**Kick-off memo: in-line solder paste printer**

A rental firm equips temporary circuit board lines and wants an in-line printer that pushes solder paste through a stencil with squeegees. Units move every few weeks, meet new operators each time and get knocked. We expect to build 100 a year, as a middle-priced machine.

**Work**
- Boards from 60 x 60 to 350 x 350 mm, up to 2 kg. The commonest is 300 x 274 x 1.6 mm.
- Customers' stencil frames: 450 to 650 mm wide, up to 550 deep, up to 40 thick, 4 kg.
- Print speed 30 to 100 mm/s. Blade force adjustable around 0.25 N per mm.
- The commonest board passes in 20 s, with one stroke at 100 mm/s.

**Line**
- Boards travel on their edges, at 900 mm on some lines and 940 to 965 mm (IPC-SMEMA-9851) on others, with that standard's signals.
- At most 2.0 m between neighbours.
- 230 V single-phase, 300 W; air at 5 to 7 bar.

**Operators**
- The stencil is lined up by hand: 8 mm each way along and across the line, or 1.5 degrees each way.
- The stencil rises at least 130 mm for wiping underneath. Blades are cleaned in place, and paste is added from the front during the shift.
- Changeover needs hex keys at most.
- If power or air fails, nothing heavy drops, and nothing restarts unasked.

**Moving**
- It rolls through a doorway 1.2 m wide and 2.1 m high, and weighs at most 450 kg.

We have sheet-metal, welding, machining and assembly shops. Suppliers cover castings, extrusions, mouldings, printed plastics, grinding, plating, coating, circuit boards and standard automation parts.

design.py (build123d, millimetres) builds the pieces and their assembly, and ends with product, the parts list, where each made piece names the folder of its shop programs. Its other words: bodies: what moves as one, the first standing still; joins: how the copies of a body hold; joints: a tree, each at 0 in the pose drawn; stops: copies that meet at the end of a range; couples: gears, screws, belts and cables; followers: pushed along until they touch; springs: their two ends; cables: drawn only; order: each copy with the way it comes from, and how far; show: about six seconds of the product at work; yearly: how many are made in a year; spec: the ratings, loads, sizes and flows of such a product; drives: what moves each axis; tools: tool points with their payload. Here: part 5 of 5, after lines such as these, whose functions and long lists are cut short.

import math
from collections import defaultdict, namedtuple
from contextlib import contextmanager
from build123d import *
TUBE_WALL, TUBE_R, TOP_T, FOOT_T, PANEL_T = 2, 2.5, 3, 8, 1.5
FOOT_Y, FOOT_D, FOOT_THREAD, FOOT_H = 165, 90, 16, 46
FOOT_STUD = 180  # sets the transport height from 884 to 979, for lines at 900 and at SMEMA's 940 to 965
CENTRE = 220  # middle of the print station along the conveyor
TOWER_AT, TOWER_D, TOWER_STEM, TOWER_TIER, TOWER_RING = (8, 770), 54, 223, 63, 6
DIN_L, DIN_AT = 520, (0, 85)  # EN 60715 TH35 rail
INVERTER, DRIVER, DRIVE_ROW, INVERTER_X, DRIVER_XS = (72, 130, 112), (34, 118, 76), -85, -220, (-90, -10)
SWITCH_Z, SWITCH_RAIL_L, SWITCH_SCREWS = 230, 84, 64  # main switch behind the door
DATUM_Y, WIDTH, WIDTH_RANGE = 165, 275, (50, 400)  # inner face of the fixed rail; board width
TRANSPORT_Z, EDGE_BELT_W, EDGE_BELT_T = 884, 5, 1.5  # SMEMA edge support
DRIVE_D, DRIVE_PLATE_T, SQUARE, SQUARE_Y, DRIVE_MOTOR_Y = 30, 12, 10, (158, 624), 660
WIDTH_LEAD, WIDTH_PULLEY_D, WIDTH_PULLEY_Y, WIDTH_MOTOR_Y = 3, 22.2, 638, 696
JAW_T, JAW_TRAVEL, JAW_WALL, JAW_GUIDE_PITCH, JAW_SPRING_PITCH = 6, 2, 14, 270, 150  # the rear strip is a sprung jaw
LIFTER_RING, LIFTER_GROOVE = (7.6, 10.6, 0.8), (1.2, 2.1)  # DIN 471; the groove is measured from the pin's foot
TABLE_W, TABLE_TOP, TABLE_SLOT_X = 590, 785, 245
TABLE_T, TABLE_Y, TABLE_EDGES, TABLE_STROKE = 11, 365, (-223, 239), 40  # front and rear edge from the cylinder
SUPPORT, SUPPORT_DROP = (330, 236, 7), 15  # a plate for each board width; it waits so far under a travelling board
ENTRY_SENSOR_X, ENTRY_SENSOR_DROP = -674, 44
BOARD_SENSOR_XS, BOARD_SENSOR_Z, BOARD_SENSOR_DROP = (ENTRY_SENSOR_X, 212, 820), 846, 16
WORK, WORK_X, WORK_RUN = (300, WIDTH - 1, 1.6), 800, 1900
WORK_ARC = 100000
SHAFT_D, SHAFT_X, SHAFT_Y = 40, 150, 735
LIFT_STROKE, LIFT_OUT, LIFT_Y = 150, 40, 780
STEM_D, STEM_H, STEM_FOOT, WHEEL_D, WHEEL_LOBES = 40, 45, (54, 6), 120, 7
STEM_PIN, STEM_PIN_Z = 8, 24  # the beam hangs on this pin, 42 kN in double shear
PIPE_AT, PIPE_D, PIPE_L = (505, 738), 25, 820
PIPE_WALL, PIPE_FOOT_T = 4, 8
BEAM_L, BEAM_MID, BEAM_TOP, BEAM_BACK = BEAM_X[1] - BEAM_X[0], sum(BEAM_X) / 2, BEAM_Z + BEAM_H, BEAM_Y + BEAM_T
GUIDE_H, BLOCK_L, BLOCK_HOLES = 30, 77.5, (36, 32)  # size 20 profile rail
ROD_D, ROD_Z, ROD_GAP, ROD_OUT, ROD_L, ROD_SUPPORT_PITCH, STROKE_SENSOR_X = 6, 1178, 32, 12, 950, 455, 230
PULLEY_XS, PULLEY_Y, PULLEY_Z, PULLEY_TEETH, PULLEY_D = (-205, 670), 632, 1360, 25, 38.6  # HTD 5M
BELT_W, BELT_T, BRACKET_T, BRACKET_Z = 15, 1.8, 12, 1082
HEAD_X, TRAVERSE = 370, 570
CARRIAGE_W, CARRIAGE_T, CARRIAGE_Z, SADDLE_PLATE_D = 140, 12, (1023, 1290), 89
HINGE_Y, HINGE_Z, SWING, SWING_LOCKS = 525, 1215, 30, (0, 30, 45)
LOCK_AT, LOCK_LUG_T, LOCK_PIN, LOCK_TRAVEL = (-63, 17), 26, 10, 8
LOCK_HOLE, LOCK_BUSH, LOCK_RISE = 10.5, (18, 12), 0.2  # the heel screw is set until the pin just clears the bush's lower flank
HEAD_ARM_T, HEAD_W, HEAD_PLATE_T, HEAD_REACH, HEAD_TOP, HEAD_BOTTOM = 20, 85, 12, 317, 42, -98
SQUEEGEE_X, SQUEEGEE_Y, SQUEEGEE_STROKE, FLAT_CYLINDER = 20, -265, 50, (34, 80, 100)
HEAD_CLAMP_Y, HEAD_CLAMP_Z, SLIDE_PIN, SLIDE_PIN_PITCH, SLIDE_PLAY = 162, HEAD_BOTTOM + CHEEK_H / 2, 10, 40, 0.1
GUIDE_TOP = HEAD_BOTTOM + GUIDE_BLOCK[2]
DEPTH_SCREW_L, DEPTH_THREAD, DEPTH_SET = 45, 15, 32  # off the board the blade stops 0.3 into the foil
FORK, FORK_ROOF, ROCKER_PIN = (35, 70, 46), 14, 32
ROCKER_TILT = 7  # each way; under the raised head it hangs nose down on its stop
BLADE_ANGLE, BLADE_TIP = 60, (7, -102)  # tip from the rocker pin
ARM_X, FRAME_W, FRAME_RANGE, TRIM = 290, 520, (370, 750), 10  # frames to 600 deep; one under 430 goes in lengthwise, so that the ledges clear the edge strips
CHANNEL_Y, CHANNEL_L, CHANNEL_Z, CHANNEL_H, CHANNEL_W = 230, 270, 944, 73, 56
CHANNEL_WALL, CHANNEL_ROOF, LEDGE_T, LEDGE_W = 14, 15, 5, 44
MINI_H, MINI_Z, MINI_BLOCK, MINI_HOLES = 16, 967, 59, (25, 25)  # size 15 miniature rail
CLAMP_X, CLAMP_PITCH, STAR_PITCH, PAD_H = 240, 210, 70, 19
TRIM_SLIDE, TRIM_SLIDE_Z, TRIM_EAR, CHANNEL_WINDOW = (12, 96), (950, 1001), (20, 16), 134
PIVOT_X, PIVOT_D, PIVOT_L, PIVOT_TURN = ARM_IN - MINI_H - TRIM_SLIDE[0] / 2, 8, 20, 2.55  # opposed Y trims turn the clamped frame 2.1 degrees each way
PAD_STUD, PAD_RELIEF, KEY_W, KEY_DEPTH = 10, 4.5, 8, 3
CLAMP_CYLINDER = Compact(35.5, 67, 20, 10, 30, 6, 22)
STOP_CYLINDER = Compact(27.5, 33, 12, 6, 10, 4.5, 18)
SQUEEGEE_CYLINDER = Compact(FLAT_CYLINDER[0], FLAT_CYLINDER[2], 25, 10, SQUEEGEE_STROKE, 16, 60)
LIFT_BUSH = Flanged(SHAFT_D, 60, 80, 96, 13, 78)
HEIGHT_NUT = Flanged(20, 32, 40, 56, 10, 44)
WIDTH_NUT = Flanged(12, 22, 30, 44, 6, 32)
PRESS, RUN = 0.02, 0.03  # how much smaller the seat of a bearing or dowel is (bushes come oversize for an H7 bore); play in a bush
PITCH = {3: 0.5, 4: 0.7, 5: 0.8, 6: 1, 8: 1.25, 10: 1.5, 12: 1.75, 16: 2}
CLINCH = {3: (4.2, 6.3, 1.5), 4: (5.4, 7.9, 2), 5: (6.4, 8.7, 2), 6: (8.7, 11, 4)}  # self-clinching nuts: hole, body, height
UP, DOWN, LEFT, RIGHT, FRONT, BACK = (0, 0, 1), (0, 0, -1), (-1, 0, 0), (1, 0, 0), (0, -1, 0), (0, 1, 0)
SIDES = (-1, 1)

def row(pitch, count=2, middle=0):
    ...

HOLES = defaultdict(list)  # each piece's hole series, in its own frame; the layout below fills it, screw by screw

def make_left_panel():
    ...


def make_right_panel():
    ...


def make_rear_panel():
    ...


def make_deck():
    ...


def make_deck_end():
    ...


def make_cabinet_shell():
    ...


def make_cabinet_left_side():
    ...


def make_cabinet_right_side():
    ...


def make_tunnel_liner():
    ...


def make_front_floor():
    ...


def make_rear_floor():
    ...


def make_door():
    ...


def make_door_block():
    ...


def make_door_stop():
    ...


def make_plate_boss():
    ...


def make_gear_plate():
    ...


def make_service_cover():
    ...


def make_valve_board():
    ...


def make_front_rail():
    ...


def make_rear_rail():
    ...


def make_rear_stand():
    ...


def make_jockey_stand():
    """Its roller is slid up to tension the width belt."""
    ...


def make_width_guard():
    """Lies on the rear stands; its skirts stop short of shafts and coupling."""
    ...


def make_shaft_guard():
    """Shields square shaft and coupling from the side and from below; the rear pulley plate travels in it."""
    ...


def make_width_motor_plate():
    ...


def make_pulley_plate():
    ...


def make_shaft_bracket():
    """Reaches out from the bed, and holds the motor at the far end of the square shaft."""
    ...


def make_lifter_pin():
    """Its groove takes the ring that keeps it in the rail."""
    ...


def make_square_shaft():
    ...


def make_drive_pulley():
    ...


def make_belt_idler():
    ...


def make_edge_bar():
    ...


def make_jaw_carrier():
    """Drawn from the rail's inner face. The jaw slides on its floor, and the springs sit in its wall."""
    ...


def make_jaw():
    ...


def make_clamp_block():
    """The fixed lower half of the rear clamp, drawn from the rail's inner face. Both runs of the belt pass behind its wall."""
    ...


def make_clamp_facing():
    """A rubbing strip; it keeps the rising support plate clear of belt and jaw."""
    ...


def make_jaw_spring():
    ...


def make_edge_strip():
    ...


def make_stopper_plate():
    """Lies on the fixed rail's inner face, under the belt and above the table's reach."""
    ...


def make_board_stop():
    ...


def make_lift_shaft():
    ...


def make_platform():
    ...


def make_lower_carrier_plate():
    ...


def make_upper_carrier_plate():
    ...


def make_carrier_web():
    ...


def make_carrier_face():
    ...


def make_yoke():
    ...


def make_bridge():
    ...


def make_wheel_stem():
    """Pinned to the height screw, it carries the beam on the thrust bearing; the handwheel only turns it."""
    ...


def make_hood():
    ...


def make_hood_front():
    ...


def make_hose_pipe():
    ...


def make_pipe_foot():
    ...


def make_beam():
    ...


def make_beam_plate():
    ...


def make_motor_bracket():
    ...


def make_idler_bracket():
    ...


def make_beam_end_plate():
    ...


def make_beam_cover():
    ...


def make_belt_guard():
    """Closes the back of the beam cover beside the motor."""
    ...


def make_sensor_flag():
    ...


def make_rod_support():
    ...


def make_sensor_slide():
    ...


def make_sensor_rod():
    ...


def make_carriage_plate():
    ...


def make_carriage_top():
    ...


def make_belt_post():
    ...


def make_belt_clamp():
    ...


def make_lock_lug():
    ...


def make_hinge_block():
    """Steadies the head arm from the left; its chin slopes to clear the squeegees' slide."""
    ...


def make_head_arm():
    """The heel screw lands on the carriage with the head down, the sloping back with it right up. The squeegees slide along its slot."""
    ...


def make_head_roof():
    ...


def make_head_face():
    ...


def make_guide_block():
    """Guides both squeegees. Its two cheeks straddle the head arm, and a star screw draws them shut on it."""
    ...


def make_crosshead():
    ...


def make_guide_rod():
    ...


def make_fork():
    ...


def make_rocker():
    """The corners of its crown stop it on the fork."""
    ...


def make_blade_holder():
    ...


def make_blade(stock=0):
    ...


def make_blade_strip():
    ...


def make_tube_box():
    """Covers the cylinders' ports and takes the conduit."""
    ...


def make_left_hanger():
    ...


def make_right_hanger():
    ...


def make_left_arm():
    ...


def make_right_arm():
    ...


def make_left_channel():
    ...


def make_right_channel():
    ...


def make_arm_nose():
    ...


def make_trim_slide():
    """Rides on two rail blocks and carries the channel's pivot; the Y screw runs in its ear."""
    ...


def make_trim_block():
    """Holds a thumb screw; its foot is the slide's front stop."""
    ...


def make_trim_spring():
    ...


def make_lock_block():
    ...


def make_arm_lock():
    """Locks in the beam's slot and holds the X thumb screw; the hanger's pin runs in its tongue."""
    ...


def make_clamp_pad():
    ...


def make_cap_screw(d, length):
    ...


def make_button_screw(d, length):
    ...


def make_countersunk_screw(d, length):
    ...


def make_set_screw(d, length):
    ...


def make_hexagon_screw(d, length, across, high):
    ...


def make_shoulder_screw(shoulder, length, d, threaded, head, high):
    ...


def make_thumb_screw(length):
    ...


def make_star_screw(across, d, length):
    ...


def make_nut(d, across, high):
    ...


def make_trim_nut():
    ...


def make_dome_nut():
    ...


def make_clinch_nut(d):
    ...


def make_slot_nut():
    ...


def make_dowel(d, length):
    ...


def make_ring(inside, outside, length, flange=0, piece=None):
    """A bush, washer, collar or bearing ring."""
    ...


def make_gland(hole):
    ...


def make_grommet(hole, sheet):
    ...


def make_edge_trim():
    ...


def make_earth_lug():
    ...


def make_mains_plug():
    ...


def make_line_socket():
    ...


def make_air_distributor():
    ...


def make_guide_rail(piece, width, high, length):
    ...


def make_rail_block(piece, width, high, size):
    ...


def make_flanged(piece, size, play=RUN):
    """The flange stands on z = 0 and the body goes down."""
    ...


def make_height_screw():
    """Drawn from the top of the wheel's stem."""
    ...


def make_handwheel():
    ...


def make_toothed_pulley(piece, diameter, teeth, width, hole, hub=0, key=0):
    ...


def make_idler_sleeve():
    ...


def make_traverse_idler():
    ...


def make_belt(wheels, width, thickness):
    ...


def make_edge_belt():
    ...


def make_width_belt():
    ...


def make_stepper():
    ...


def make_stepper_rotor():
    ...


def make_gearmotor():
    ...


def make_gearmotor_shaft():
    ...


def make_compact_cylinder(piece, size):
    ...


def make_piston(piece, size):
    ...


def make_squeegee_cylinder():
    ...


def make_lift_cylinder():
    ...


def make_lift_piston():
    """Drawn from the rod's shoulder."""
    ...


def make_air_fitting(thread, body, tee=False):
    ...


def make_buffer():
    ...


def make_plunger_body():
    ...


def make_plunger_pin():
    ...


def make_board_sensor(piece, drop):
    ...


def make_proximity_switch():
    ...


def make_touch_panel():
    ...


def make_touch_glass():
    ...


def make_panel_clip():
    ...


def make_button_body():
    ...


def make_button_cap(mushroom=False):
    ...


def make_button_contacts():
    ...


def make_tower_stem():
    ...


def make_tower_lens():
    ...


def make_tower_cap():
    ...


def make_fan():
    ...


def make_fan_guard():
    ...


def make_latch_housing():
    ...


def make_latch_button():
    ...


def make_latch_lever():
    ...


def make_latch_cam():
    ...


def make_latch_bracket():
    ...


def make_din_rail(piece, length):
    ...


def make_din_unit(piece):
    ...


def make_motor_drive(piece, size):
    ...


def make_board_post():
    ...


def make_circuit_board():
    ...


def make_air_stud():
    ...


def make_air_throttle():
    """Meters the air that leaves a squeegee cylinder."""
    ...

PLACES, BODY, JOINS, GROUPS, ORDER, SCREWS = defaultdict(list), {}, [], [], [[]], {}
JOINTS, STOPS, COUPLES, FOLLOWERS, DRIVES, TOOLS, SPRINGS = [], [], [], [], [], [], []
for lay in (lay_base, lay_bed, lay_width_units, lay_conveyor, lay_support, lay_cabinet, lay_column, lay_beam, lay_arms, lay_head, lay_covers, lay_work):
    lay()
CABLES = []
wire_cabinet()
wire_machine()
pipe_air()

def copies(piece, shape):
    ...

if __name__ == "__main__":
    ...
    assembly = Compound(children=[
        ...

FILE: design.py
        *copies("Width nut", make_flanged("Width nut", WIDTH_NUT, 0)),  # Width nut
        *copies("Rear stand", make_rear_stand()),  # Rear stand
        *copies("Width pulley", make_toothed_pulley("Width pulley", WIDTH_PULLEY_D, 24, 9, 8, hub=8)),  # Width pulley
        *copies("Jockey stand", make_jockey_stand()),  # Jockey stand
        *copies("Jockey spacer", make_ring(8.1, 12, 2)),  # Jockey spacer
        *copies("Washer", make_ring(8.4, 16, 1.6)),  # Washer
        *copies("Jockey nut", make_nut(8, 13, 6.8)),  # Jockey nut
        *copies("Width belt", make_width_belt()),  # Width belt
        *copies("Coupling", make_ring(8, 20, 25, piece="Coupling")),  # Coupling
        *copies("Width motor plate", make_width_motor_plate()),  # Width motor plate
        *copies("Stepper", make_stepper()),  # Stepper
        *copies("Stepper rotor", make_stepper_rotor()),  # Stepper rotor
        *copies("Width guard", make_width_guard()),  # Width guard
        *copies("Proximity switch", make_proximity_switch()),  # Proximity switch
        *copies("Front rail", make_front_rail()),  # Front rail
        *copies("Pulley plate", make_pulley_plate()),  # Pulley plate
        *copies("Bearing 6804 outer", make_ring(23.9, 32, 7)),  # Bearing 6804 outer
        *copies("Bearing 6804 inner", make_ring(20, 23.8, 7)),  # Bearing 6804 inner
        *copies("Drive pulley", make_drive_pulley()),  # Drive pulley
        *copies("Idler shim", make_ring(5.1, 8, 1)),  # Idler shim
        *copies("Belt idler", make_belt_idler()),  # Belt idler
        *copies("Bearing 625 outer", make_ring(8.6, 16, 5)),  # Bearing 625 outer
        *copies("Bearing 625 inner", make_ring(5, 8.5, 5)),  # Bearing 625 inner
        *copies("Edge belt", make_edge_belt()),  # Edge belt
        *copies("Lifter bush", make_ring(8.05, 12, 12)),  # Lifter bush
        *copies("Edge bar", make_edge_bar()),  # Edge bar
        *copies("Lifter pin", make_lifter_pin()),  # Lifter pin
        *copies("Lifter ring", make_ring(*LIFTER_RING)),  # Lifter ring
        *copies("Tappet screw", make_cap_screw(4, 12)),  # Tappet screw
        *copies("Edge strip", make_edge_strip()),  # Edge strip
        *copies("Entry sensor", make_board_sensor("Entry sensor", ENTRY_SENSOR_DROP)),  # Entry sensor
        *copies("Board sensor", make_board_sensor("Board sensor", BOARD_SENSOR_DROP)),  # Board sensor
        *copies("Stopper plate", make_stopper_plate()),  # Stopper plate
        *copies("Stop cylinder", make_compact_cylinder("Stop cylinder", STOP_CYLINDER)),  # Stop cylinder
        *copies("Stop piston", make_piston("Stop piston", STOP_CYLINDER)),  # Stop piston
        *copies("Air elbow", make_air_fitting(5, 10)),  # Air elbow
        *copies("Stop washer", make_ring(3.2, 9, 0.8)),  # Stop washer
        *copies("Board stop", make_board_stop()),  # Board stop
        *copies("Rear rail", make_rear_rail()),  # Rear rail
        *copies("Jaw carrier", make_jaw_carrier()),  # Jaw carrier
        *copies("Jaw spring", make_jaw_spring()),  # Jaw spring
        *copies("Jaw", make_jaw()),  # Jaw
        *copies("Jaw guide", make_shoulder_screw(4, JAW_TRAVEL + JAW_WALL, 3, 6, 7, 3)),  # Jaw guide
        *copies("Clamp block", make_clamp_block()),  # Clamp block
        *copies("Clamp facing", make_clamp_facing()),  # Clamp facing
        *copies("Square shaft", make_square_shaft()),  # Square shaft
        *copies("Shaft bracket", make_shaft_bracket()),  # Shaft bracket
        *copies("Shaft guard", make_shaft_guard()),  # Shaft guard
        *copies("Cabinet shell", make_cabinet_shell()),  # Cabinet shell
        *copies("Door block", make_door_block()),  # Door block
        *copies("Door stop", make_door_stop()),  # Door stop
        *copies("Cabinet right side", make_cabinet_right_side()),  # Cabinet right side
        *copies("Plate boss", make_plate_boss()),  # Plate boss
        *copies("Tunnel liner", make_tunnel_liner()),  # Tunnel liner
        *copies("Front floor", make_front_floor()),  # Front floor
        *copies("Rear floor", make_rear_floor()),  # Rear floor
        *copies("Cabinet left side", make_cabinet_left_side()),  # Cabinet left side
        *copies("Switch rail", make_din_rail("Switch rail", SWITCH_RAIL_L)),  # Switch rail
        *copies("Main switch", make_din_unit("Main switch")),  # Main switch
        *copies("Earth terminal", make_din_unit("Earth terminal")),  # Earth terminal
        *copies("Edge trim", make_edge_trim()),  # Edge trim
        *copies("Touch panel", make_touch_panel()),  # Touch panel
        *copies("Touch glass", make_touch_glass()),  # Touch glass
        *copies("Panel clip", make_panel_clip()),  # Panel clip
        *copies("Button body", make_button_body()),  # Button body
        *copies("Green cap", make_button_cap()),  # Green cap
        *copies("Button contacts", make_button_contacts()),  # Button contacts
        *copies("Red cap", make_button_cap()),  # Red cap
        *copies("Emergency body", make_button_body()),  # Emergency body
        *copies("Mushroom", make_button_cap(mushroom=True)),  # Mushroom
        *copies("Emergency contacts", make_button_contacts()),  # Emergency contacts
        *copies("Green lens", make_tower_lens()),  # Green lens
        *copies("Amber lens", make_tower_lens()),  # Amber lens
        *copies("Red lens", make_tower_lens()),  # Red lens
        *copies("Tower ring", make_ring(TOWER_D - 10, TOWER_D, TOWER_RING)),  # Tower ring
        *copies("Tower cap", make_tower_cap()),  # Tower cap
        *copies("Tower stem", make_tower_stem()),  # Tower stem
        *copies("Fan", make_fan()),  # Fan
        *copies("Fan guard", make_fan_guard()),  # Fan guard
        *copies("Gland", make_gland(8.2)),  # Gland
        *copies("Gland nut", make_nut(16, 22, 5)),  # Gland nut
        *copies("Line socket", make_line_socket()),  # Line socket
        *copies("Clinch nut M6", make_clinch_nut(6)),  # Clinch nut M6
        *copies("Earth lug", make_earth_lug()),  # Earth lug
        *copies("Clinch nut M5", make_clinch_nut(5)),  # Clinch nut M5
        *copies("Gear plate", make_gear_plate()),  # Gear plate
        *copies("DIN rail", make_din_rail("DIN rail", DIN_L)),  # DIN rail
        *copies("Clinch nut M4", make_clinch_nut(4)),  # Clinch nut M4
        *copies("Breaker", make_din_unit("Breaker")),  # Breaker
        *copies("Contactor", make_din_unit("Contactor")),  # Contactor
        *copies("Safety relay", make_din_unit("Safety relay")),  # Safety relay
        *copies("Power supply", make_din_unit("Power supply")),  # Power supply
        *copies("Terminal row", make_din_unit("Terminal row")),  # Terminal row
        *copies("Line relays", make_din_unit("Line relays")),  # Line relays
        *copies("PLC", make_din_unit("PLC")),  # PLC
        *copies("Inverter", make_motor_drive("Inverter", INVERTER)),  # Inverter
        *copies("Stepper driver", make_motor_drive("Stepper driver", DRIVER)),  # Stepper driver
        *copies("Clinch nut M3", make_clinch_nut(3)),  # Clinch nut M3
        *copies("Board post", make_board_post()),  # Board post
        *copies("Valve board", make_valve_board()),  # Valve board
        *copies("Door", make_door()),  # Door
        *copies("Latch housing", make_latch_housing()),  # Latch housing
        *copies("Latch button", make_latch_button()),  # Latch button
        *copies("Latch lever", make_latch_lever()),  # Latch lever
        *copies("Latch bracket", make_latch_bracket()),  # Latch bracket
        *copies("Door washer", make_ring(5.3, 10, 1.8)),  # Door washer
        *copies("Door pin", make_dowel(5, 20)),  # Door pin
        *copies("Latch cam", make_latch_cam()),  # Latch cam
        *copies("Lift shaft", make_lift_shaft()),  # Lift shaft
        *copies("Platform", make_platform()),  # Platform
        *copies("Platform bush", make_ring(40.06, 50, 40)),  # Platform bush
        *copies("Height nut", make_flanged("Height nut", HEIGHT_NUT, 0)),  # Height nut
        *copies("Lift cylinder", make_lift_cylinder()),  # Lift cylinder
        *copies("Lift piston", make_lift_piston()),  # Lift piston
        *copies("Check valve", make_air_fitting(16.66, 18)),  # Check valve
        *copies("Shaft collar", make_ring(SHAFT_D, 63, 18, piece="Shaft collar")),  # Shaft collar
        *copies("Carrier face", make_carrier_face()),  # Carrier face
        *copies("Carrier web", make_carrier_web()),  # Carrier web
        *copies("Air distributor", make_air_distributor()),  # Air distributor
        *copies("Lower carrier plate", make_lower_carrier_plate()),  # Lower carrier plate
        *copies("Lift bush", make_flanged("Lift bush", LIFT_BUSH)),  # Lift bush
        *copies("Upper carrier plate", make_upper_carrier_plate()),  # Upper carrier plate
        *copies("Yoke", make_yoke()),  # Yoke
        *copies("Rod nut", make_nut(16, 24, 8)),  # Rod nut
        *copies("Height screw", make_height_screw()),  # Height screw
        *copies("Bridge", make_bridge()),  # Bridge
        *copies("Bridge bush", make_ring(20.05, 26, 15)),  # Bridge bush
        *copies("Thrust race", make_ring(21, 35, 7)),  # Thrust race
        *copies("Thrust washer", make_ring(20, 34.6, 3)),  # Thrust washer
        *copies("Wheel stem", make_wheel_stem()),  # Wheel stem
        *copies("Stem pin", make_ring(5, STEM_PIN, STEM_D)),  # Stem pin
        *copies("Handwheel", make_handwheel()),  # Handwheel
        *copies("Dome nut", make_dome_nut()),  # Dome nut
        *copies("Hood", make_hood()),  # Hood
        *copies("Hood front", make_hood_front()),  # Hood front
        *copies("Pipe foot", make_pipe_foot()),  # Pipe foot
        *copies("Hose pipe", make_hose_pipe()),  # Hose pipe
        *copies("Pipe bush", make_ring(13, PIPE_D - 2 * PIPE_WALL, PIPE_FOOT_T, 23.6)),  # Pipe bush
        *copies("Beam", make_beam()),  # Beam
        *copies("Beam plate", make_beam_plate()),  # Beam plate
        *copies("Beam rail", make_guide_rail("Beam rail", 20, 17.5, BEAM_L)),  # Beam rail
        *copies("Beam block", make_rail_block("Beam block", 20, 17.5, (BLOCK_L, 44, GUIDE_H))),  # Beam block
        *copies("Sensor rod", make_sensor_rod()),  # Sensor rod
        *copies("Rod support", make_rod_support()),  # Rod support
        *copies("Sensor slide", make_sensor_slide()),  # Sensor slide
        *copies("Buffer", make_buffer()),  # Buffer
        *copies("Motor bracket", make_motor_bracket()),  # Motor bracket
        *copies("Gearmotor", make_gearmotor()),  # Gearmotor
        *copies("Gearmotor shaft", make_gearmotor_shaft()),  # Gearmotor shaft
        *copies("Traverse pulley", make_toothed_pulley("Traverse pulley", PULLEY_D, PULLEY_TEETH, BELT_W, 15, key=5)),  # Traverse pulley
        *copies("Idler bracket", make_idler_bracket()),  # Idler bracket
        *copies("Idler sleeve", make_idler_sleeve()),  # Idler sleeve
        *copies("Traverse idler", make_traverse_idler()),  # Traverse idler
        *copies("Carriage top", make_carriage_top()),  # Carriage top
        *copies("Belt post", make_belt_post()),  # Belt post
        *copies("Carriage plate", make_carriage_plate()),  # Carriage plate
        *copies("Sensor flag", make_sensor_flag()),  # Sensor flag
        *copies("Hinge block", make_hinge_block()),  # Hinge block
        *copies("Lock lug", make_lock_lug()),  # Lock lug
        *copies("Traverse belt", make_belt([(x - PULLEY_XS[0], 0, PULLEY_D / 2) for x in PULLEY_XS], BELT_W, BELT_T)),  # Traverse belt
        *copies("Belt clamp", make_belt_clamp()),  # Belt clamp
        *copies("Slot nut", make_slot_nut()),  # Slot nut
        *copies("Slot stop", make_dowel(5, 20)),  # Slot stop
        *copies("Arm lock", make_arm_lock()),  # Arm lock
        *copies("Short lock screw", make_star_screw(32, 6, 25)),  # Short lock screw
        *copies("Left hanger", make_left_hanger()),  # Left hanger
        *copies("Left arm", make_left_arm()),  # Left arm
        *copies("Arm rail", make_guide_rail("Arm rail", 15, 10, CHANNEL_L + 2 * TRIM)),  # Arm rail
        *copies("Arm block", make_rail_block("Arm block", 15, 10, (MINI_BLOCK, 32, MINI_H))),  # Arm block
        *copies("Left channel", make_left_channel()),  # Left channel
        *copies("Arm nose", make_arm_nose()),  # Arm nose
        *copies("Trim block", make_trim_block()),  # Trim block
        *copies("Trim slide", make_trim_slide()),  # Trim slide
        *copies("Trim spring", make_trim_spring()),  # Trim spring
        *copies("Long thumb screw", make_thumb_screw(70)),  # Long thumb screw
        *copies("Arm dowel", make_dowel(5, 20)),  # Arm dowel
        *copies("Pivot springs", make_ring(8.2, 16, TRIM_SLIDE_Z[1] + PIVOT_L - CHANNEL_Z - CHANNEL_H)),  # Pivot springs
        *copies("Pivot screw", make_shoulder_screw(PIVOT_D, PIVOT_L, 6, 11, 13, 5.5)),  # Pivot screw
        *copies("Trim nut", make_trim_nut()),  # Trim nut
        *copies("Thumb screw", make_thumb_screw(50)),  # Thumb screw
        *copies("Clamp cylinder", make_compact_cylinder("Clamp cylinder", CLAMP_CYLINDER)),  # Clamp cylinder
        *copies("Clamp piston", make_piston("Clamp piston", CLAMP_CYLINDER)),  # Clamp piston
        *copies("Clamp pad", make_clamp_pad()),  # Clamp pad
        *copies("Star screw", make_star_screw(40, 8, 50)),  # Star screw
        *copies("Air tee", make_air_fitting(5, 10, tee=True)),  # Air tee
        *copies("Lock block", make_lock_block()),  # Lock block
        *copies("Right hanger", make_right_hanger()),  # Right hanger
        *copies("Right arm", make_right_arm()),  # Right arm
        *copies("Right channel", make_right_channel()),  # Right channel
        *copies("Trim pin", make_dowel(6, 40)),  # Trim pin
        *copies("Long lock screw", make_star_screw(32, 6, 57)),  # Long lock screw
        *copies("Head arm", make_head_arm()),  # Head arm
        *copies("Hinge bush", make_ring(12 + RUN, 16, 9, 20)),  # Hinge bush
        *copies("Lock bush", make_ring(LOCK_HOLE, *LOCK_BUSH)),  # Lock bush
        *copies("Heel nut", make_nut(6, 10, 5.2)),  # Heel nut
        *copies("Heel screw", make_hexagon_screw(6, 25, 10, 4)),  # Heel screw
        *copies("Slide pin", make_dowel(SLIDE_PIN, 30)),  # Slide pin
        *copies("Head post", make_ring(6.4, 12, HEAD_TOP - GUIDE_TOP)),  # Head post
        *copies("Head roof", make_head_roof()),  # Head roof
        *copies("Squeegee cylinder", make_squeegee_cylinder()),  # Squeegee cylinder
        *copies("Squeegee piston", make_piston("Squeegee piston", SQUEEGEE_CYLINDER)),  # Squeegee piston
        *copies("Air stud", make_air_stud()),  # Air stud
        *copies("Air throttle", make_air_throttle()),  # Air throttle
        *copies("Crosshead", make_crosshead()),  # Crosshead
        *copies("Guide rod", make_guide_rod()),  # Guide rod
        *copies("Guide block", make_guide_block()),  # Guide block
        *copies("Rod bush", make_ring(10 + RUN, 14, 16)),  # Rod bush
        *copies("Depth nut", make_nut(6, 10, 5.2)),  # Depth nut
        *copies("Depth screw", make_hexagon_screw(6, DEPTH_SCREW_L, 10, 4)),  # Depth screw
        *copies("Fork", make_fork()),  # Fork
        *copies("Rocker", make_rocker()),  # Rocker
        *copies("Rocker bush", make_ring(8 + RUN, 10, 15)),  # Rocker bush
        *copies("Blade holder", make_blade_holder()),  # Blade holder
        *copies("Blade", make_blade()),  # Blade
        *copies("Blade strip", make_blade_strip()),  # Blade strip
        *copies("Rocker pin", make_dowel(8, FORK[0])),  # Rocker pin
        *copies("Head face", make_head_face()),  # Head face
        *copies("Tube box", make_tube_box()),  # Tube box
        *copies("Conduit gland", make_gland(12.2)),  # Conduit gland
        *copies("Hinge pin", make_dowel(12, 70)),  # Hinge pin
        *copies("Plunger body", make_plunger_body()),  # Plunger body
        *copies("Plunger pin", make_plunger_pin()),  # Plunger pin
        *copies("Service cover", make_service_cover()),  # Service cover
        *copies("Beam end plate", make_beam_end_plate()),  # Beam end plate
        *copies("Beam cover", make_beam_cover()),  # Beam cover
        *copies("Belt guard", make_belt_guard()),  # Belt guard
        *copies("Deck", make_deck()),  # Deck
        *copies("Deck end", make_deck_end()),  # Deck end
        *copies("Left panel", make_left_panel()),  # Left panel
        *copies("Right panel", make_right_panel()),  # Right panel
        *copies("Rear panel", make_rear_panel()),  # Rear panel
        *copies("Grommet", make_grommet(16, PANEL_T)),  # Grommet
        *copies("Mains plug", make_mains_plug()),  # Mains plug
        *copies("Circuit board", make_circuit_board()),  # Circuit board
        *copies("Button screw M3x6", make_button_screw(3, 6)),  # Button screw M3x6
        *copies("Button screw M3x8", make_button_screw(3, 8)),  # Button screw M3x8
        *copies("Button screw M4x8", make_button_screw(4, 8)),  # Button screw M4x8
        *copies("Button screw M4x10", make_button_screw(4, 10)),  # Button screw M4x10
        *copies("Button screw M4x12", make_button_screw(4, 12)),  # Button screw M4x12
        *copies("Button screw M5x10", make_button_screw(5, 10)),  # Button screw M5x10
        *copies("Button screw M5x12", make_button_screw(5, 12)),  # Button screw M5x12
        *copies("Button screw M5x16", make_button_screw(5, 16)),  # Button screw M5x16
        *copies("Button screw M6x10", make_button_screw(6, 10)),  # Button screw M6x10

        *copies("Cap screw M3x12", make_cap_screw(3, 12)),  # Cap screw M3x12
        *copies("Cap screw M3x25", make_cap_screw(3, 25)),  # Cap screw M3x25
        *copies("Cap screw M4x12", make_cap_screw(4, 12)),  # Cap screw M4x12
        *copies("Cap screw M4x16", make_cap_screw(4, 16)),  # Cap screw M4x16
        *copies("Cap screw M4x20", make_cap_screw(4, 20)),  # Cap screw M4x20
        *copies("Cap screw M4x30", make_cap_screw(4, 30)),  # Cap screw M4x30
        *copies("Cap screw M4x50", make_cap_screw(4, 50)),  # Cap screw M4x50
        *copies("Cap screw M4x70", make_cap_screw(4, 70)),  # Cap screw M4x70
        *copies("Cap screw M5x12", make_cap_screw(5, 12)),  # Cap screw M5x12
        *copies("Cap screw M5x16", make_cap_screw(5, 16)),  # Cap screw M5x16
        *copies("Cap screw M5x20", make_cap_screw(5, 20)),  # Cap screw M5x20
        *copies("Cap screw M5x25", make_cap_screw(5, 25)),  # Cap screw M5x25
        *copies("Cap screw M5x35", make_cap_screw(5, 35)),  # Cap screw M5x35
        *copies("Cap screw M5x55", make_cap_screw(5, 55)),  # Cap screw M5x55
        *copies("Cap screw M6x12", make_cap_screw(6, 12)),  # Cap screw M6x12
        *copies("Cap screw M6x16", make_cap_screw(6, 16)),  # Cap screw M6x16
        *copies("Cap screw M6x20", make_cap_screw(6, 20)),  # Cap screw M6x20
        *copies("Cap screw M6x25", make_cap_screw(6, 25)),  # Cap screw M6x25
        *copies("Cap screw M6x100", make_cap_screw(6, 100)),  # Cap screw M6x100
        *copies("Cap screw M8x20", make_cap_screw(8, 20)),  # Cap screw M8x20
        *copies("Cap screw M8x25", make_cap_screw(8, 25)),  # Cap screw M8x25
        *copies("Cap screw M8x30", make_cap_screw(8, 30)),  # Cap screw M8x30
        *copies("Cap screw M8x35", make_cap_screw(8, 35)),  # Cap screw M8x35
        *copies("Cap screw M10x30", make_cap_screw(10, 30)),  # Cap screw M10x30
        *copies("Cap screw M10x40", make_cap_screw(10, 40)),  # Cap screw M10x40
        *copies("Cap screw M12x35", make_cap_screw(12, 35)),  # Cap screw M12x35
        *copies("Countersunk screw M3x8", make_countersunk_screw(3, 8)),  # Countersunk screw M3x8
        *copies("Countersunk screw M4x10", make_countersunk_screw(4, 10)),  # Countersunk screw M4x10
        *copies("Countersunk screw M6x20", make_countersunk_screw(6, 20)),  # Countersunk screw M6x20
        *copies("Countersunk screw M10x60", make_countersunk_screw(10, 60)),  # Countersunk screw M10x60
        *copies("Set screw M4x5", make_set_screw(4, 5)),  # Set screw M4x5
        *copies("Set screw M4x6", make_set_screw(4, 6)),  # Set screw M4x6
        *copies("Set screw M4x8", make_set_screw(4, 8)),  # Set screw M4x8
        *copies("Set screw M5x6", make_set_screw(5, 6)),  # Set screw M5x6
        *copies("Set screw M6x6", make_set_screw(6, 6)),  # Set screw M6x6
        *copies("Set screw M6x10", make_set_screw(6, 10)),  # Set screw M6x10
        *copies("Set screw M8x12", make_set_screw(8, 12)),  # Set screw M8x12
    ])


def made(material, finish, *pieces):
    return {piece: {"folder": piece.lower().replace(" ", "_"), "material": material, "finish": finish} for piece in pieces}


def thread(d, pitch, start, end, male=True):
    return {"male": male, "d": d, "pitch": pitch, "from": (0, 0, start), "to": (0, 0, end)}


def tapped(piece):
    return [{"male": False, "d": h.d, "pitch": h.pitch, "from": h.point, "to": tuple(Vector(h.point) + Vector(h.way) * h.depth)} for h in HOLES[piece] if h.kind == "tapped"]


def bought(name, material, *parts):
    """A bought unit; its parts are (piece, finish, grams, threads along z ...)."""
    entries = {}
    for piece, finish, grams, *threads in parts:
        threads += tapped(piece)
        entries[piece] = {"bought": name, "material": material, "finish": finish, "grams": grams, **({"threads": threads} if threads else {})}
    return entries


WHITE, BLACK, SILVER = "#dddcd4 paint", "black anodised", "aluminium"
PIECES = {
    **made("mild steel S235", WHITE, "Leg", "Right rear leg", "Apron", "Rear apron", "Side rail", "Side sill", "Front sill", "Rear sill", "Front bearer", "Rear bearer", "Stile",
           "Foot plate", "Top sheet", "Bed pad", "Front floor", "Rear floor", "Door block", "Door stop", "Plate boss"),
    **made("steel DC01", WHITE, "Front panel", "Left panel", "Right panel", "Rear panel", "Deck", "Deck end", "Cabinet shell", "Cabinet left side", "Cabinet right side",
           "Tunnel liner", "Door", "Service cover", "Hood", "Hood front", "Beam cover", "Belt guard", "Width guard"),
    **made("steel DC01", "black paint", "Shaft guard"),
    **made("galvanised steel DX51D", "zinc steel", "Gear plate"),
    **made("mild steel S235", "nickel", "Bed", "Hose pipe", "Pipe foot"),
    **made("mild steel S235", "chrome", "Table", "Support plate", "Edge bar"),
    **made("mild steel S235", "blackened steel", "Yoke", "Jaw", "Sensor flag"),
    **made("spring steel", "bright steel", "Jaw spring", "Trim spring"),
    **made("steel C45", "blackened steel", "Shaft seat", "Square shaft"),
    **made("hardened shaft steel", "chrome", "Lift shaft", "Width shaft", "Table post", "Guide rod", "Lifter pin"),
    **made("stainless steel 304", "stainless steel", "Edge strip", "Sensor rod"),
    **made("stainless spring steel 301", "stainless steel", "Blade"),
    **made("aluminium 6063-T6", SILVER, "Front rail", "Rear rail", "Blade holder", "Blade strip"),
    **made("aluminium 6063-T6", BLACK, "Beam"),
    **made("aluminium 6061-T6", SILVER, "Front stand", "Rear stand", "Jockey stand", "Width motor plate", "Shaft bracket", "Drive pulley", "Belt idler", "Table spacer",
           "Support post", "Hinge block", "Stopper plate", "Platform", "Bridge", "Wheel stem", "Beam end plate", "Belt post", "Belt clamp", "Head roof", "Head face", "Crosshead", "Fork", "Rocker", "Clamp pad"),
    **made("aluminium 6061-T6", BLACK, "Pulley plate", "Lower carrier plate", "Upper carrier plate", "Carrier web", "Carrier face", "Motor bracket",
           "Idler bracket", "Rod support", "Sensor slide", "Beam plate", "Carriage plate", "Carriage top", "Lock lug", "Head arm", "Guide block", "Left hanger",
           "Right hanger", "Left arm", "Right arm", "Left channel", "Right channel", "Arm nose", "Trim slide", "Trim block", "Lock block", "Arm lock"),
    **made("aluminium 6061-T6", "dark grey anodised", "Jaw carrier", "Clamp block"),
    **made("aluminium 6061-T6", "grey anodised", "Saddle"),
    **made("phenolic laminate", "#a9a93c plastic", "Clamp facing"),
    **made("acetal (POM)", "white plastic", "Board stop"),
    **made("PA12", "#e4e3dc plastic", "Tube box"),
    **made("FR4", "green", "Valve board"),
    **SCREWS,
    **{f"Bearing {number} {ring}": {"bought": f"BEARING {number}"} for number in (608, 625, 6804) for ring in ("inner", "outer")},
    **{f"Clinch nut M{d}": {"bought": f"CLINCH M{d}"} for d in CLINCH},
    **{piece: {"bought": name} for piece, name in (
        ("Foot nut", "ISO4035 M16"), ("Rod nut", "ISO4035 M16x1.5"), ("Dome nut", "DIN1587 M12"), ("Trim nut", "ISO7040 M6"), ("Depth nut", "ISO4032 M6"), ("Depth screw", "ISO4017 M6x45"),
        ("Jockey nut", "ISO4032 M8"), ("Washer", "ISO7089 M8"),
        ("Slot stop", "ISO2338 5x20"), ("Door pin", "ISO2338 5x20"), ("Trim pin", "ISO2338 6x40"), ("Rocker pin", "ISO2338 8x35"), ("Hinge pin", "ISO2338 12x70"), ("Post magnet", "MAGNET 12x3"),
        ("Arm dowel", "ISO2338 5x20"), ("Slide pin", "ISO2338 10x30"), ("Heel screw", "ISO4017 M6x25"), ("Heel nut", "ISO4032 M6"))},
    **bought("swivel castor, top plate 78 x 68, 75 x 30 nylon, 150 kg", "steel", ("Castor plate", "blackened steel", 190), ("Castor fork", "blackened steel", 290), ("Castor wheel", "black plastic", 120)),
    **bought("levelling foot M16 x 180, base 90, rubber pad, 800 kg", "steel", ("Levelling foot", "blackened steel", 610, thread(16, 2, FOOT_H, FOOT_H + FOOT_STUD))),
    **bought("profile rail and carriages 20, standard, 970 long, 17.8 kN", "bearing steel", ("Beam rail", "ground steel", 2140), ("Beam block", "ground steel", 300)),
    **bought("profile rail and carriages miniature 15, standard, 290 long, 4.61 kN", "bearing steel", ("Arm rail", "ground steel", 305), ("Arm block", "ground steel", 59)),
    **bought("round-flange ball bushing LMF40UU", "bearing steel", ("Lift bush", "ground steel", 1060)),
    **bought("round-flange ball bushing LMF20UU", "bearing steel", ("Width bush", "ground steel", 180)),
    **bought("round-flange ball bushing LMF16LUU", "bearing steel", ("Post bush", "ground steel", 200)),
    **bought("sintered bronze bush 40 x 50 x 40", "bronze", ("Platform bush", "bronze", 190)),
    **bought("sintered bronze bush 20 x 26 x 15", "bronze", ("Bridge bush", "bronze", 22)),
    **bought("sintered bronze bush 12 x 16 x 9, flanged", "bronze", ("Hinge bush", "bronze", 7)),
    **bought("sintered bronze bush 10 x 14 x 16", "bronze", ("Rod bush", "bronze", 8)),
    **bought("sintered bronze bush 8 x 12 x 12", "bronze", ("Lifter bush", "bronze", 5)),
    **bought("wrapped bush 8 x 10 x 15", "bronze", ("Rocker bush", "bronze", 3)),
    **bought("single-direction thrust bearing 20 x 35 x 10, caged balls", "bearing steel", ("Thrust race", "ground steel", 25), ("Thrust washer", "ground steel", 14)),
    **bought("set collar DIN 705 A 20", "steel", ("Set collar", "blackened steel", 50)),
    **bought("set collar DIN 705 A 40", "steel", ("Shaft collar", "zinc steel", 260)),
    **bought("shim ring DIN 988 5 x 8 x 1", "steel", ("Idler shim", "bright steel", 0.3)),
    **bought("spacer ring 8 x 12 x 2", "steel", ("Jockey spacer", "bright steel", 1)),
    **bought("large or penny washer ISO7093 M3, 9 x 0.8, zinc steel", "steel", ("Stop washer", "zinc steel", 0.35)),
    **bought("retaining ring DIN 471 8 x 0.8", "spring steel", ("Lifter ring", "blackened steel", 0.2)),
    **bought("socket cap screw M4 x 12, self-locking with nylon patch", "steel", ("Tappet screw", "blackened steel", 1.7, thread(4, 0.7, 0, -12))),
    **bought("hexagon weld nut DIN 929 M16", "steel", ("Weld nut", "bright steel", 29, thread(16, 2, 0, 13, False))),
    **bought("nylon washer 5.3 x 10 x 1.8", "PA6", ("Door washer", "white plastic", 0.1)),
    **bought("lead screw Tr20 x 4 with flanged bronze nut, machined ends", "steel", ("Height screw", "bright steel", 2250, thread(20, 4, -905, -760), thread(12, 1.75, 40, 55)),
             ("Height nut", "bronze", 280, thread(20, 4, 10, -30, False))),
    **bought("lobed handwheel 120, square bore 14", "bakelite", ("Handwheel", "black plastic", 300)),
    **bought("lead screw Tr12 x 3 with flanged bronze nut, machined ends", "steel", ("Width screw", "bright steel", 340, thread(12, 3, 0, 452)), ("Width nut", "bronze", 120, thread(12, 3, 6, -24, False))),
    **bought("three-phase gear motor 60 W 220 V, 90 frame, spur gearbox 25:1", "aluminium", ("Gearmotor", "dark grey paint", 3700), ("Gearmotor shaft", "bright steel", 300)),
    **bought("stepper motor NEMA 23 x 76, D shaft 8, 24 V 2.8 A, 1.9 N m", "steel", ("Stepper", "black paint", 780), ("Stepper rotor", "bright steel", 270)),
    **bought("timing pulley HTD 5M, 25 teeth, 15 mm belt, bore 15, keyway", "aluminium", ("Traverse pulley", SILVER, 55)),
    **bought("idler pulley HTD 5M, 25 teeth, 15 mm belt, on two ball bearings", "aluminium", ("Idler sleeve", "bright steel", 50), ("Traverse idler", SILVER, 40)),
    **bought("timing belt round-tooth 5 mm, 15 wide, endless, 1875 long", "rubber", ("Traverse belt", "black rubber", 95)),
    **bought("flanged timing pulley 24-3M-09 with hub, bore 8", "aluminium", ("Width pulley", SILVER, 18)),
    **bought("timing belt round-tooth 3 mm, 9 wide, endless, 1560 long", "rubber", ("Width belt", "black rubber", 33)),
    **bought("antistatic flat edge belt 5 x 1.5, endless", "rubber", ("Edge belt", "black rubber", 33)),
    **bought("beam coupling 20 x 25, bores 8", "aluminium", ("Coupling", SILVER, 17)),
    **bought("ISO air cylinder 63 x 150 with two 24 V reed switches, 1870 N at 6 bar", "aluminium", ("Lift cylinder", SILVER, 1750), ("Lift piston", "chrome", 800, thread(16, 1.5, 0, 32))),
    **bought("flat air cylinder 25 x 50, rear ports, inside thread M6", "aluminium", ("Squeegee cylinder", SILVER, 560), ("Squeegee piston", "chrome", 60)),
    **bought("compact air cylinder 20 x 30, inside thread M6", "aluminium", ("Clamp cylinder", SILVER, 165), ("Clamp piston", "chrome", 35)),
    **bought("ISO 21287 air cylinder, bore 50, stroke 40, two 24 V reed switches, rod tapped M10", "aluminium", ("Table cylinder", SILVER, 660), ("Table piston", "chrome", 155)),
    **bought("side-mounted compact air cylinder 12 x 10, inside thread M3", "aluminium", ("Stop cylinder", SILVER, 55), ("Stop piston", "chrome", 8)),
    **bought("push-in elbow with flow control M5, 4 mm tube", "brass", ("Air elbow", "black plastic", 7, thread(5, 0.8, 0, -4))),
    **bought("push-in tee M5, 4 mm tube", "brass", ("Air tee", "black plastic", 8, thread(5, 0.8, 0, -4))),
    **bought("push-in fitting M5, 4 mm tube", "brass", ("Air stud", "nickel", 3, thread(5, 0.8, 0, -4))),
    **bought("upright push-in fitting with meter-out flow control M5, 4 mm tube", "brass", ("Air throttle", "nickel", 8, thread(5, 0.8, 0, -4))),
    **bought("push-in elbow with flow control G1/8, 6 mm tube, 4 mm branch", "brass", ("Flow control", "black plastic", 20, thread(9.73, 0.907, 0, -5))),
    **bought("pilot check valve with flow control G1/8, 6 mm tube, 4 mm pilot", "brass", ("Table check valve", "black plastic", 40, thread(9.73, 0.907, 0, -6))),
    **bought("pilot check valve with flow control G3/8, 8 mm tube, 4 mm pilot and branch", "brass", ("Check valve", "black plastic", 70, thread(16.66, 1.337, 0, -7))),
    **bought("manifold with six plug-in 5-port solenoid valves G1/4 (5/3 exhaust centre, 5/3 closed centre, 5/2 detented, three 5/2 sprung), coils 24 V 3 W, two galleries, common pilot",
             "aluminium", ("Valve manifold", SILVER, 2100)),
    **bought("soft-start and exhaust solenoid valve 3/2 G1/4, shut and venting without power, 24 V 3 W, with pressure switch on its inlet", "aluminium", ("Dump valve", SILVER, 430)),
    **bought("precision pressure regulator G1/8, 0.1 to 8 bar, relieving, with gauge and bracket", "aluminium", ("Squeegee regulator", "grey paint", 300)),
    **bought("lockable shut-off valve, filter, regulator and lubricator G1/4 with gauge, 10 bar", "aluminium", ("Air unit", "grey paint", 720)),
    **bought("polyurethane rubber buffer 16 x 20, 90 Shore A, stud M5", "rubber", ("Buffer", "black rubber", 8, thread(5, 0.8, 0, -10))),
    **bought("index plunger M16x1.5, pin 10, travel 8, spring return without rest position", "steel", ("Plunger body", "blackened steel", 38, thread(16, 1.5, 0, -LOCK_LUG_T)), ("Plunger pin", "black plastic", 38)),  # bears 1200 N
    **bought("star knob 40, M8x50 stud, DIN 6336", "steel", ("Star screw", "black plastic", 38, thread(8, 1.25, 0, -50))),
    **bought("star knob 32, M6x25 stud, DIN 6336", "steel", ("Short lock screw", "black plastic", 17, thread(6, 1, 0, -25))),
    **bought("star knob 32, M6x57 stud, DIN 6336", "steel", ("Long lock screw", "black plastic", 24, thread(6, 1, 0, -57))),
    **bought("knurled thumb screw M6 x 50, head 16", "steel", ("Thumb screw", "blackened steel", 30, thread(6, 1, 0, -50))),
    **bought("knurled thumb screw M6 x 70, head 16", "steel", ("Long thumb screw", "blackened steel", 34, thread(6, 1, 0, -70))),
    **bought("shoulder screw ISO 7379 8 x 20, M6", "steel", ("Pivot screw", "blackened steel", 15, thread(6, 1, -PIVOT_L, -PIVOT_L - 11))),
    **bought("shoulder screw 4 x 16, M3", "steel", ("Jaw guide", "blackened steel", 2.7, thread(3, 0.5, -16, -22))),
    **bought("stack of five disc springs DIN 2093 B16, 5.25 free, 320 N at 4", "spring steel", ("Pivot springs", "blackened steel", 3.5)),
    **bought("hardened drill bush DIN 179 A 10.5 x 12, outside 18", "steel", ("Lock bush", "ground steel", 16)),
    **bought("spring pin ISO 8752 8 x 40", "spring steel", ("Stem pin", "bright steel", 9)),
    **bought("spacer sleeve 6.4 x 12 x 80", "aluminium", ("Head post", BLACK, 17)),
    **bought("T-slot nut for profile, slot 8, M6", "steel", ("Slot nut", "zinc steel", 15)),
    **bought("cable gland M16 x 1.5", "PA6", ("Gland", "black plastic", 7, thread(16, 1.5, 0, -8))),
    **bought("conduit gland M16 x 1.5 for 12 mm", "PA6", ("Conduit gland", "black plastic", 7, thread(16, 1.5, 0, -8))),
    **bought("open grommet 54 x 60, panel 3", "rubber", ("Base grommet", "black rubber", 6)),
    **bought("insulated earth lug, ring M5, 2.5 mm2", "copper", ("Earth lug", "tin", 1.2)),
    **bought("three-pin mains plug GB 1002, 250 V 10 A, on cord 3 x 1.5 mm2", "PVC", ("Mains plug", "black plastic", 45)),
    **bought("air distributor, two galleries, push-in 4 mm", "aluminium", ("Air distributor", SILVER, 110)),
    **bought("countersunk rivet nut M5 x 12, hole 7", "steel", ("Rivet nut", "zinc steel", 1.7, thread(5, 0.8, -5, -12, False))),
    **bought("rubber end bush for conduit, 13 x 17 x 8, flanged", "rubber", ("Pipe bush", "black rubber", 1.3)),
    **bought("rubber edge trim for 3 mm sheet, 385 long", "rubber", ("Edge trim", "black rubber", 12)),
    **bought("LED circuit panel 300 x 274 x 1.6, the work", "FR4", ("Circuit board", "white plastic", 250)),
    **bought("gland lock nut M16 x 1.5", "PA6", ("Gland nut", "black plastic", 1.5, thread(16, 1.5, 0, 5, False))),
    **bought("rubber grommet 10 x 16, panel 1.5", "rubber", ("Grommet", "black rubber", 1.5)),
    **bought("hexagon standoff M3 x 8, male and female", "brass", ("Board post", "brass", 1.6, thread(3, 0.5, 0, -5))),
    **bought("diffuse photoelectric sensor 24 V NPN", "PBT", ("Board sensor", "black plastic", 20)),
    **bought("diffuse photoelectric sensor 24 V NPN, long case 52 x 32 x 18", "PBT", ("Entry sensor", "black plastic", 40)),
    **bought("inductive proximity switch 24 V NPN, 8 x 26, range 2.5 on steel", "PBT", ("Proximity switch", "black plastic", 5)),
    **bought("7-inch touch panel 24 V 8 W", "ABS", ("Touch panel", "black plastic", 480), ("Touch glass", "#c8ecf4 plastic", 60)),
    **bought("fixing clip for touch panel", "steel", ("Panel clip", "zinc steel", 10)),
    **bought("push button switch LA38, 22 mm, flush, 2 NO + 1 NC", "PA6", ("Button body", "chrome", 16, thread(22, 1.5, 0, -16)), ("Green cap", "#0f7a45 plastic", 3),
             ("Red cap", "#a5141f plastic", 3), ("Button contacts", "grey plastic", 30, thread(22, 1.5, 0, -16, False))),
    **bought("emergency stop switch LA38, 22 mm, mushroom 40, latching, 2 NC", "PA6", ("Emergency body", "chrome", 16, thread(22, 1.5, 0, -16)), ("Mushroom", "#b5141f plastic", 14),
             ("Emergency contacts", "grey plastic", 32, thread(22, 1.5, 0, -16, False))),
    **bought("signal tower with buzzer, three tiers, LED 24 V 3 W", "PC", ("Tower stem", "#e4e3dc plastic", 260), ("Green lens", "#27d163 plastic", 50), ("Amber lens", "#e07b12 plastic", 50),
             ("Red lens", "#d42a36 plastic", 50), ("Tower ring", "#e4e3dc plastic", 5), ("Tower cap", "#e4e3dc plastic", 12)),
    **bought("fan 92 x 25, 24 V 2 W", "PBT", ("Fan", "black plastic", 95)),
    **bought("wire finger guard 92", "steel", ("Fan guard", "chrome", 22)),
    **bought("flush push-button cabinet latch 30 x 86", "zinc", ("Latch housing", "chrome", 90), ("Latch button", "#8f1622 plastic", 2), ("Latch lever", "chrome", 20),
             ("Latch cam", "zinc steel", 35), ("Latch bracket", "zinc steel", 15)),
    **bought("DIN rail TH35 x 7.5, 520 long", "steel", ("DIN rail", "zinc steel", 180)),
    **bought("DIN rail TH35 x 7.5, 84 long", "steel", ("Switch rail", "zinc steel", 29)),
    **bought("main switch for DIN rail, 2 poles, 230 V 16 A, with terminal covers", "PA6", ("Main switch", "white plastic", 170)),
    **bought("earth terminal block for DIN rail, 6 mm2", "PA6", ("Earth terminal", "#9fbf2a plastic", 25)),
    **bought("circuit breaker, 2 poles, 230 V 6 A", "PA6", ("Breaker", "white plastic", 220)),
    **bought("contactor 230 V 9 A, coil 24 V", "PA6", ("Contactor", "dark grey plastic", 350)),
    **bought("safety relay 24 V, two channels, manual reset", "PA6", ("Safety relay", "yellow plastic", 200)),
    **bought("DIN rail power supply 230 V to 24 V 150 W", "aluminium", ("Power supply", SILVER, 600)),
    **bought("row of DIN rail terminal blocks 2.5 mm2 with earth terminals", "PA6", ("Terminal row", "grey plastic", 260)),
    **bought("pair of interface relays for DIN rail, coils 24 V, dry contacts 30 V 2 A", "PA6", ("Line relays", "grey plastic", 70)),
    **bought("SMEMA flange socket, circular plastic connector size 17, 14 poles, 24 V", "PA6", ("Line socket", "black plastic", 18)),
    **bought("PLC 24 V 8 W, 36 inputs, 24 transistor outputs", "ABS", ("PLC", "dark grey plastic", 750)),
    **bought("inverter 230 V single-phase to three-phase 200 W", "ABS", ("Inverter", "dark grey plastic", 900)),
    **bought("stepper driver 24 V 4.2 A", "aluminium", ("Stepper driver", "black paint", 250)),
}
PIECES["Clamp pad"]["threads"] = [thread(6, 1, PAD_H + 2, PAD_H + PAD_STUD)]
for trimmed in ("Trim slide", "Right hanger"):
    PIECES[trimmed]["threads"] = tapped(trimmed)
PIECES["Circuit board"]["prop"] = True
PIECES["Dome nut"]["finish"] = "blackened steel"
for belt in ("Traverse belt", "Width belt", "Edge belt"):
    PIECES[belt]["flexible"] = True

CLAMPS = [j["name"] for j in JOINTS if j["name"].endswith("clamp")]
PRINT_DEPTH, PRINT_FRAME = DEPTH_SET - 0.3, 600
PRINT_HALF = WORK[0] / 2 + SQUEEGEE_X + BLADE_TIP[0] + 10  # the trailing blade runs 10 past the board
PRINT_END, PRINT_START = row(2 * PRINT_HALF, 2, CENTRE - HEAD_X)
ARMS_OUT, SENSORS_OUT = (PRINT_FRAME - FRAME_W) / 2, PRINT_HALF + CARRIAGE_W / 2 - STROKE_SENSOR_X
HEAD_BACK, WORK_RISE = DATUM_Y + WORK[1] / 2 - HINGE_Y - SQUEEGEE_Y, math.degrees((TABLE_STROKE - SUPPORT_DROP) / WORK_ARC)


def board_at(x):
    return {"board.slide": WORK_X - x, "conveyor": round((x - WORK_X) * 360 / (math.pi * (DRIVE_D + EDGE_BELT_T)))}


def stencil_turned(travel):
    """The left Y screw draws its channel forward by this much, and the right one lets its own go back."""
    turns, angle = 360 * travel / PITCH[6], round(math.degrees(math.atan(travel / PIVOT_X)), 2)
    return {"trim Y left screw": -turns, "trim Y right screw": turns, "trim angle left": angle, "trim angle right": angle}


product = {
    "name": "In-line solder paste printer",
    "yearly": 100,
    "pieces": PIECES,
    "bodies": {body: [copy for copy in BODY if BODY[copy] == body] for body in ("frame", *(entry["moves"] for entry in JOINTS))},
    "joins": JOINS,
    "joints": JOINTS,
    "stops": STOPS,
    "couples": COUPLES,
    "followers": FOLLOWERS,
    "springs": SPRINGS,
    "drives": DRIVES,
    "tools": TOOLS + [{"on": "Table-1", "at": (CENTRE, TABLE_Y, TABLE_TOP), "payload_kg": 2}]
    + [{"on": copy, "at": (CENTRE + side * CLAMP_X, CHANNEL_Y, CHANNEL_Z + LEDGE_T), "payload_kg": 2} for side, copy in zip(SIDES, ("Left channel-1", "Right channel-1"))],
    # Supply rails
    #   230 V 6 A: plug, cord straight to the covered main switch, two-pole breaker; from there to the 24 V supply, and through the contactor to the inverter.
    #   Earth: from the terminal row, which carries no mains, to gear plate, base, door, service cover, supply, inverter and gear motor.
    #   24 V 6.3 A: supply, terminal row; from there to PLC and line relays 0.4 A, touch panel 0.4 A, fan 0.1 A and, through the pressure switch, safety relay 0.1 A.
    #   24 V 5.1 A, cut by the safety relay: two stepper drivers 2 A each, valve board 0.9 A (seven coils at most), contactor coil 0.2 A.
    #   Air, 5 to 7 bar: lockable shut-off valve, filter-regulator, pressure switch (opens below 4 bar), dump valve, manifold, in 8 mm tube.
    #   Squeegee air: from the dump valve through the squeegee regulator to their own gallery. It is set to 1.5 bar for the 280 mm blades (74 N) and to 1.8 bar for the 355 mm ones (89 N), about 0.25 N a mm.
    #   A meter-out flow control in each of their ports, under the tube box, is set and locked for 100 mm/s.
    # Motors and valves
    #   Traverse gear motor 0.45 A: inverter 1.6 A with stall trip, cable 4 x 0.75 through the upper side gland, earth bond through the lower.
    #   Width and conveyor steppers 2.8 A: a 4.2 A driver each, cables 4 x 0.5 through the base.
    #   Ten coils 0.125 A: PLC outputs, valve board, cable 12 x 0.34. Two each for the lift (5/3, exhaust centre), the table (5/3, closed centre)
    #   and the stencil clamps (5/2, detented); one each for the two squeegees, the stopper and the dump valve.
    # Inputs and signals (15 of 36 inputs, 22 of 24 outputs)
    #   Two stroke sensors (lower side gland), three board sensors, width home switch, two lift and two table reed switches (base): PLC inputs, a 3 mm lead each.
    #   Start and stop buttons: PLC inputs. Emergency stop: both channels of the safety relay, which drops contactor, drivers and all coils, and reports to the PLC.
    #   Without power no stroke starts: the dump valve vents manifold, squeegees and clamps, the lift valve centres and vents the pilots,
    #   so that the check valves hold beam and raised table where they are, the table's valve shuts, and the clamps' valve stays as it was.
    #   Reset: a second contact of the start button, in line with the contactor's mirror contact. The first press resets, and only a second one starts.
    #   Line (IPC-SMEMA-9851): "machine ready" upstream and "board available" downstream by a line relay each; the neighbours' answers are two PLC inputs.
    #   Signal tower and buzzer: four PLC outputs. Touch panel: RS-485 to the PLC. Fan: terminal row.
    "cables": CABLES,
    "order": GROUPS + ORDER[0],
    "show": [
        {"move": {"swing lock": LOCK_TRAVEL, "head slide": HEAD_BACK, "height": WORK[2], "left arm": ARMS_OUT, "right arm": ARMS_OUT,
                  "left sensor": -SENSORS_OUT, "right sensor": SENSORS_OUT}, "seconds": 0.8},
        {"move": {"swing": -SWING, "traverse": PRINT_START, "lift": LIFT_STROKE - LIFT_OUT, **dict.fromkeys(CLAMPS, 18), **board_at(CENTRE - 150),
                  "left rocker": -ROCKER_TILT, "right rocker": -ROCKER_TILT}, "seconds": 2.5},
        {"move": {"swing lock": 0, "stopper": STOP_CYLINDER.stroke, **stencil_turned(2)}, "seconds": 0.5},
        {"move": board_at(CENTRE), "seconds": 0.6},
        {"move": {"stopper": 0}, "seconds": 0.2},  # the belts stand, and the stop is clear before the table rises
        {"move": {"table": SUPPORT_DROP}, "seconds": 0.3},
        {"move": {"table": TABLE_STROKE, "board.turn": WORK_RISE}, "seconds": 0.5},
        {"move": {"width": WORK[1] - WIDTH - JAW_TRAVEL / 2, "jaw": JAW_TRAVEL / 2}, "seconds": 0.2},
        {"move": {"lift": -LIFT_OUT}, "seconds": 1.5},
        {"move": {"right squeegee": PRINT_DEPTH}, "seconds": 0.4},
        {"move": {"traverse": PRINT_END}, "seconds": 3.1},
        {"move": {"right squeegee": 0, "left squeegee": PRINT_DEPTH}, "seconds": 0.4},
        {"move": {"traverse": PRINT_START}, "seconds": 3.1},
        {"move": {"left squeegee": 0, "lift": LIFT_STROKE - LIFT_OUT}, "seconds": 1.5},
        {"move": {"width": 0, "jaw": 0}, "seconds": 0.2},
        {"move": {"table": SUPPORT_DROP, "board.turn": 0}, "seconds": 0.5},
        {"move": {"table": 0}, "seconds": 0.3},
        {"move": board_at(WORK_X), "seconds": 2},
    ],
    "spec": {
        "grams": 340000,
        "volts": 230, "watts": 300,
        "loads": [{"on": "Table-1", "newtons": 345, "way": DOWN, "at": (CENTRE, HINGE_Y + SQUEEGEE_Y, TABLE_TOP)}],  # a squeegee at 7 bar
    },
}
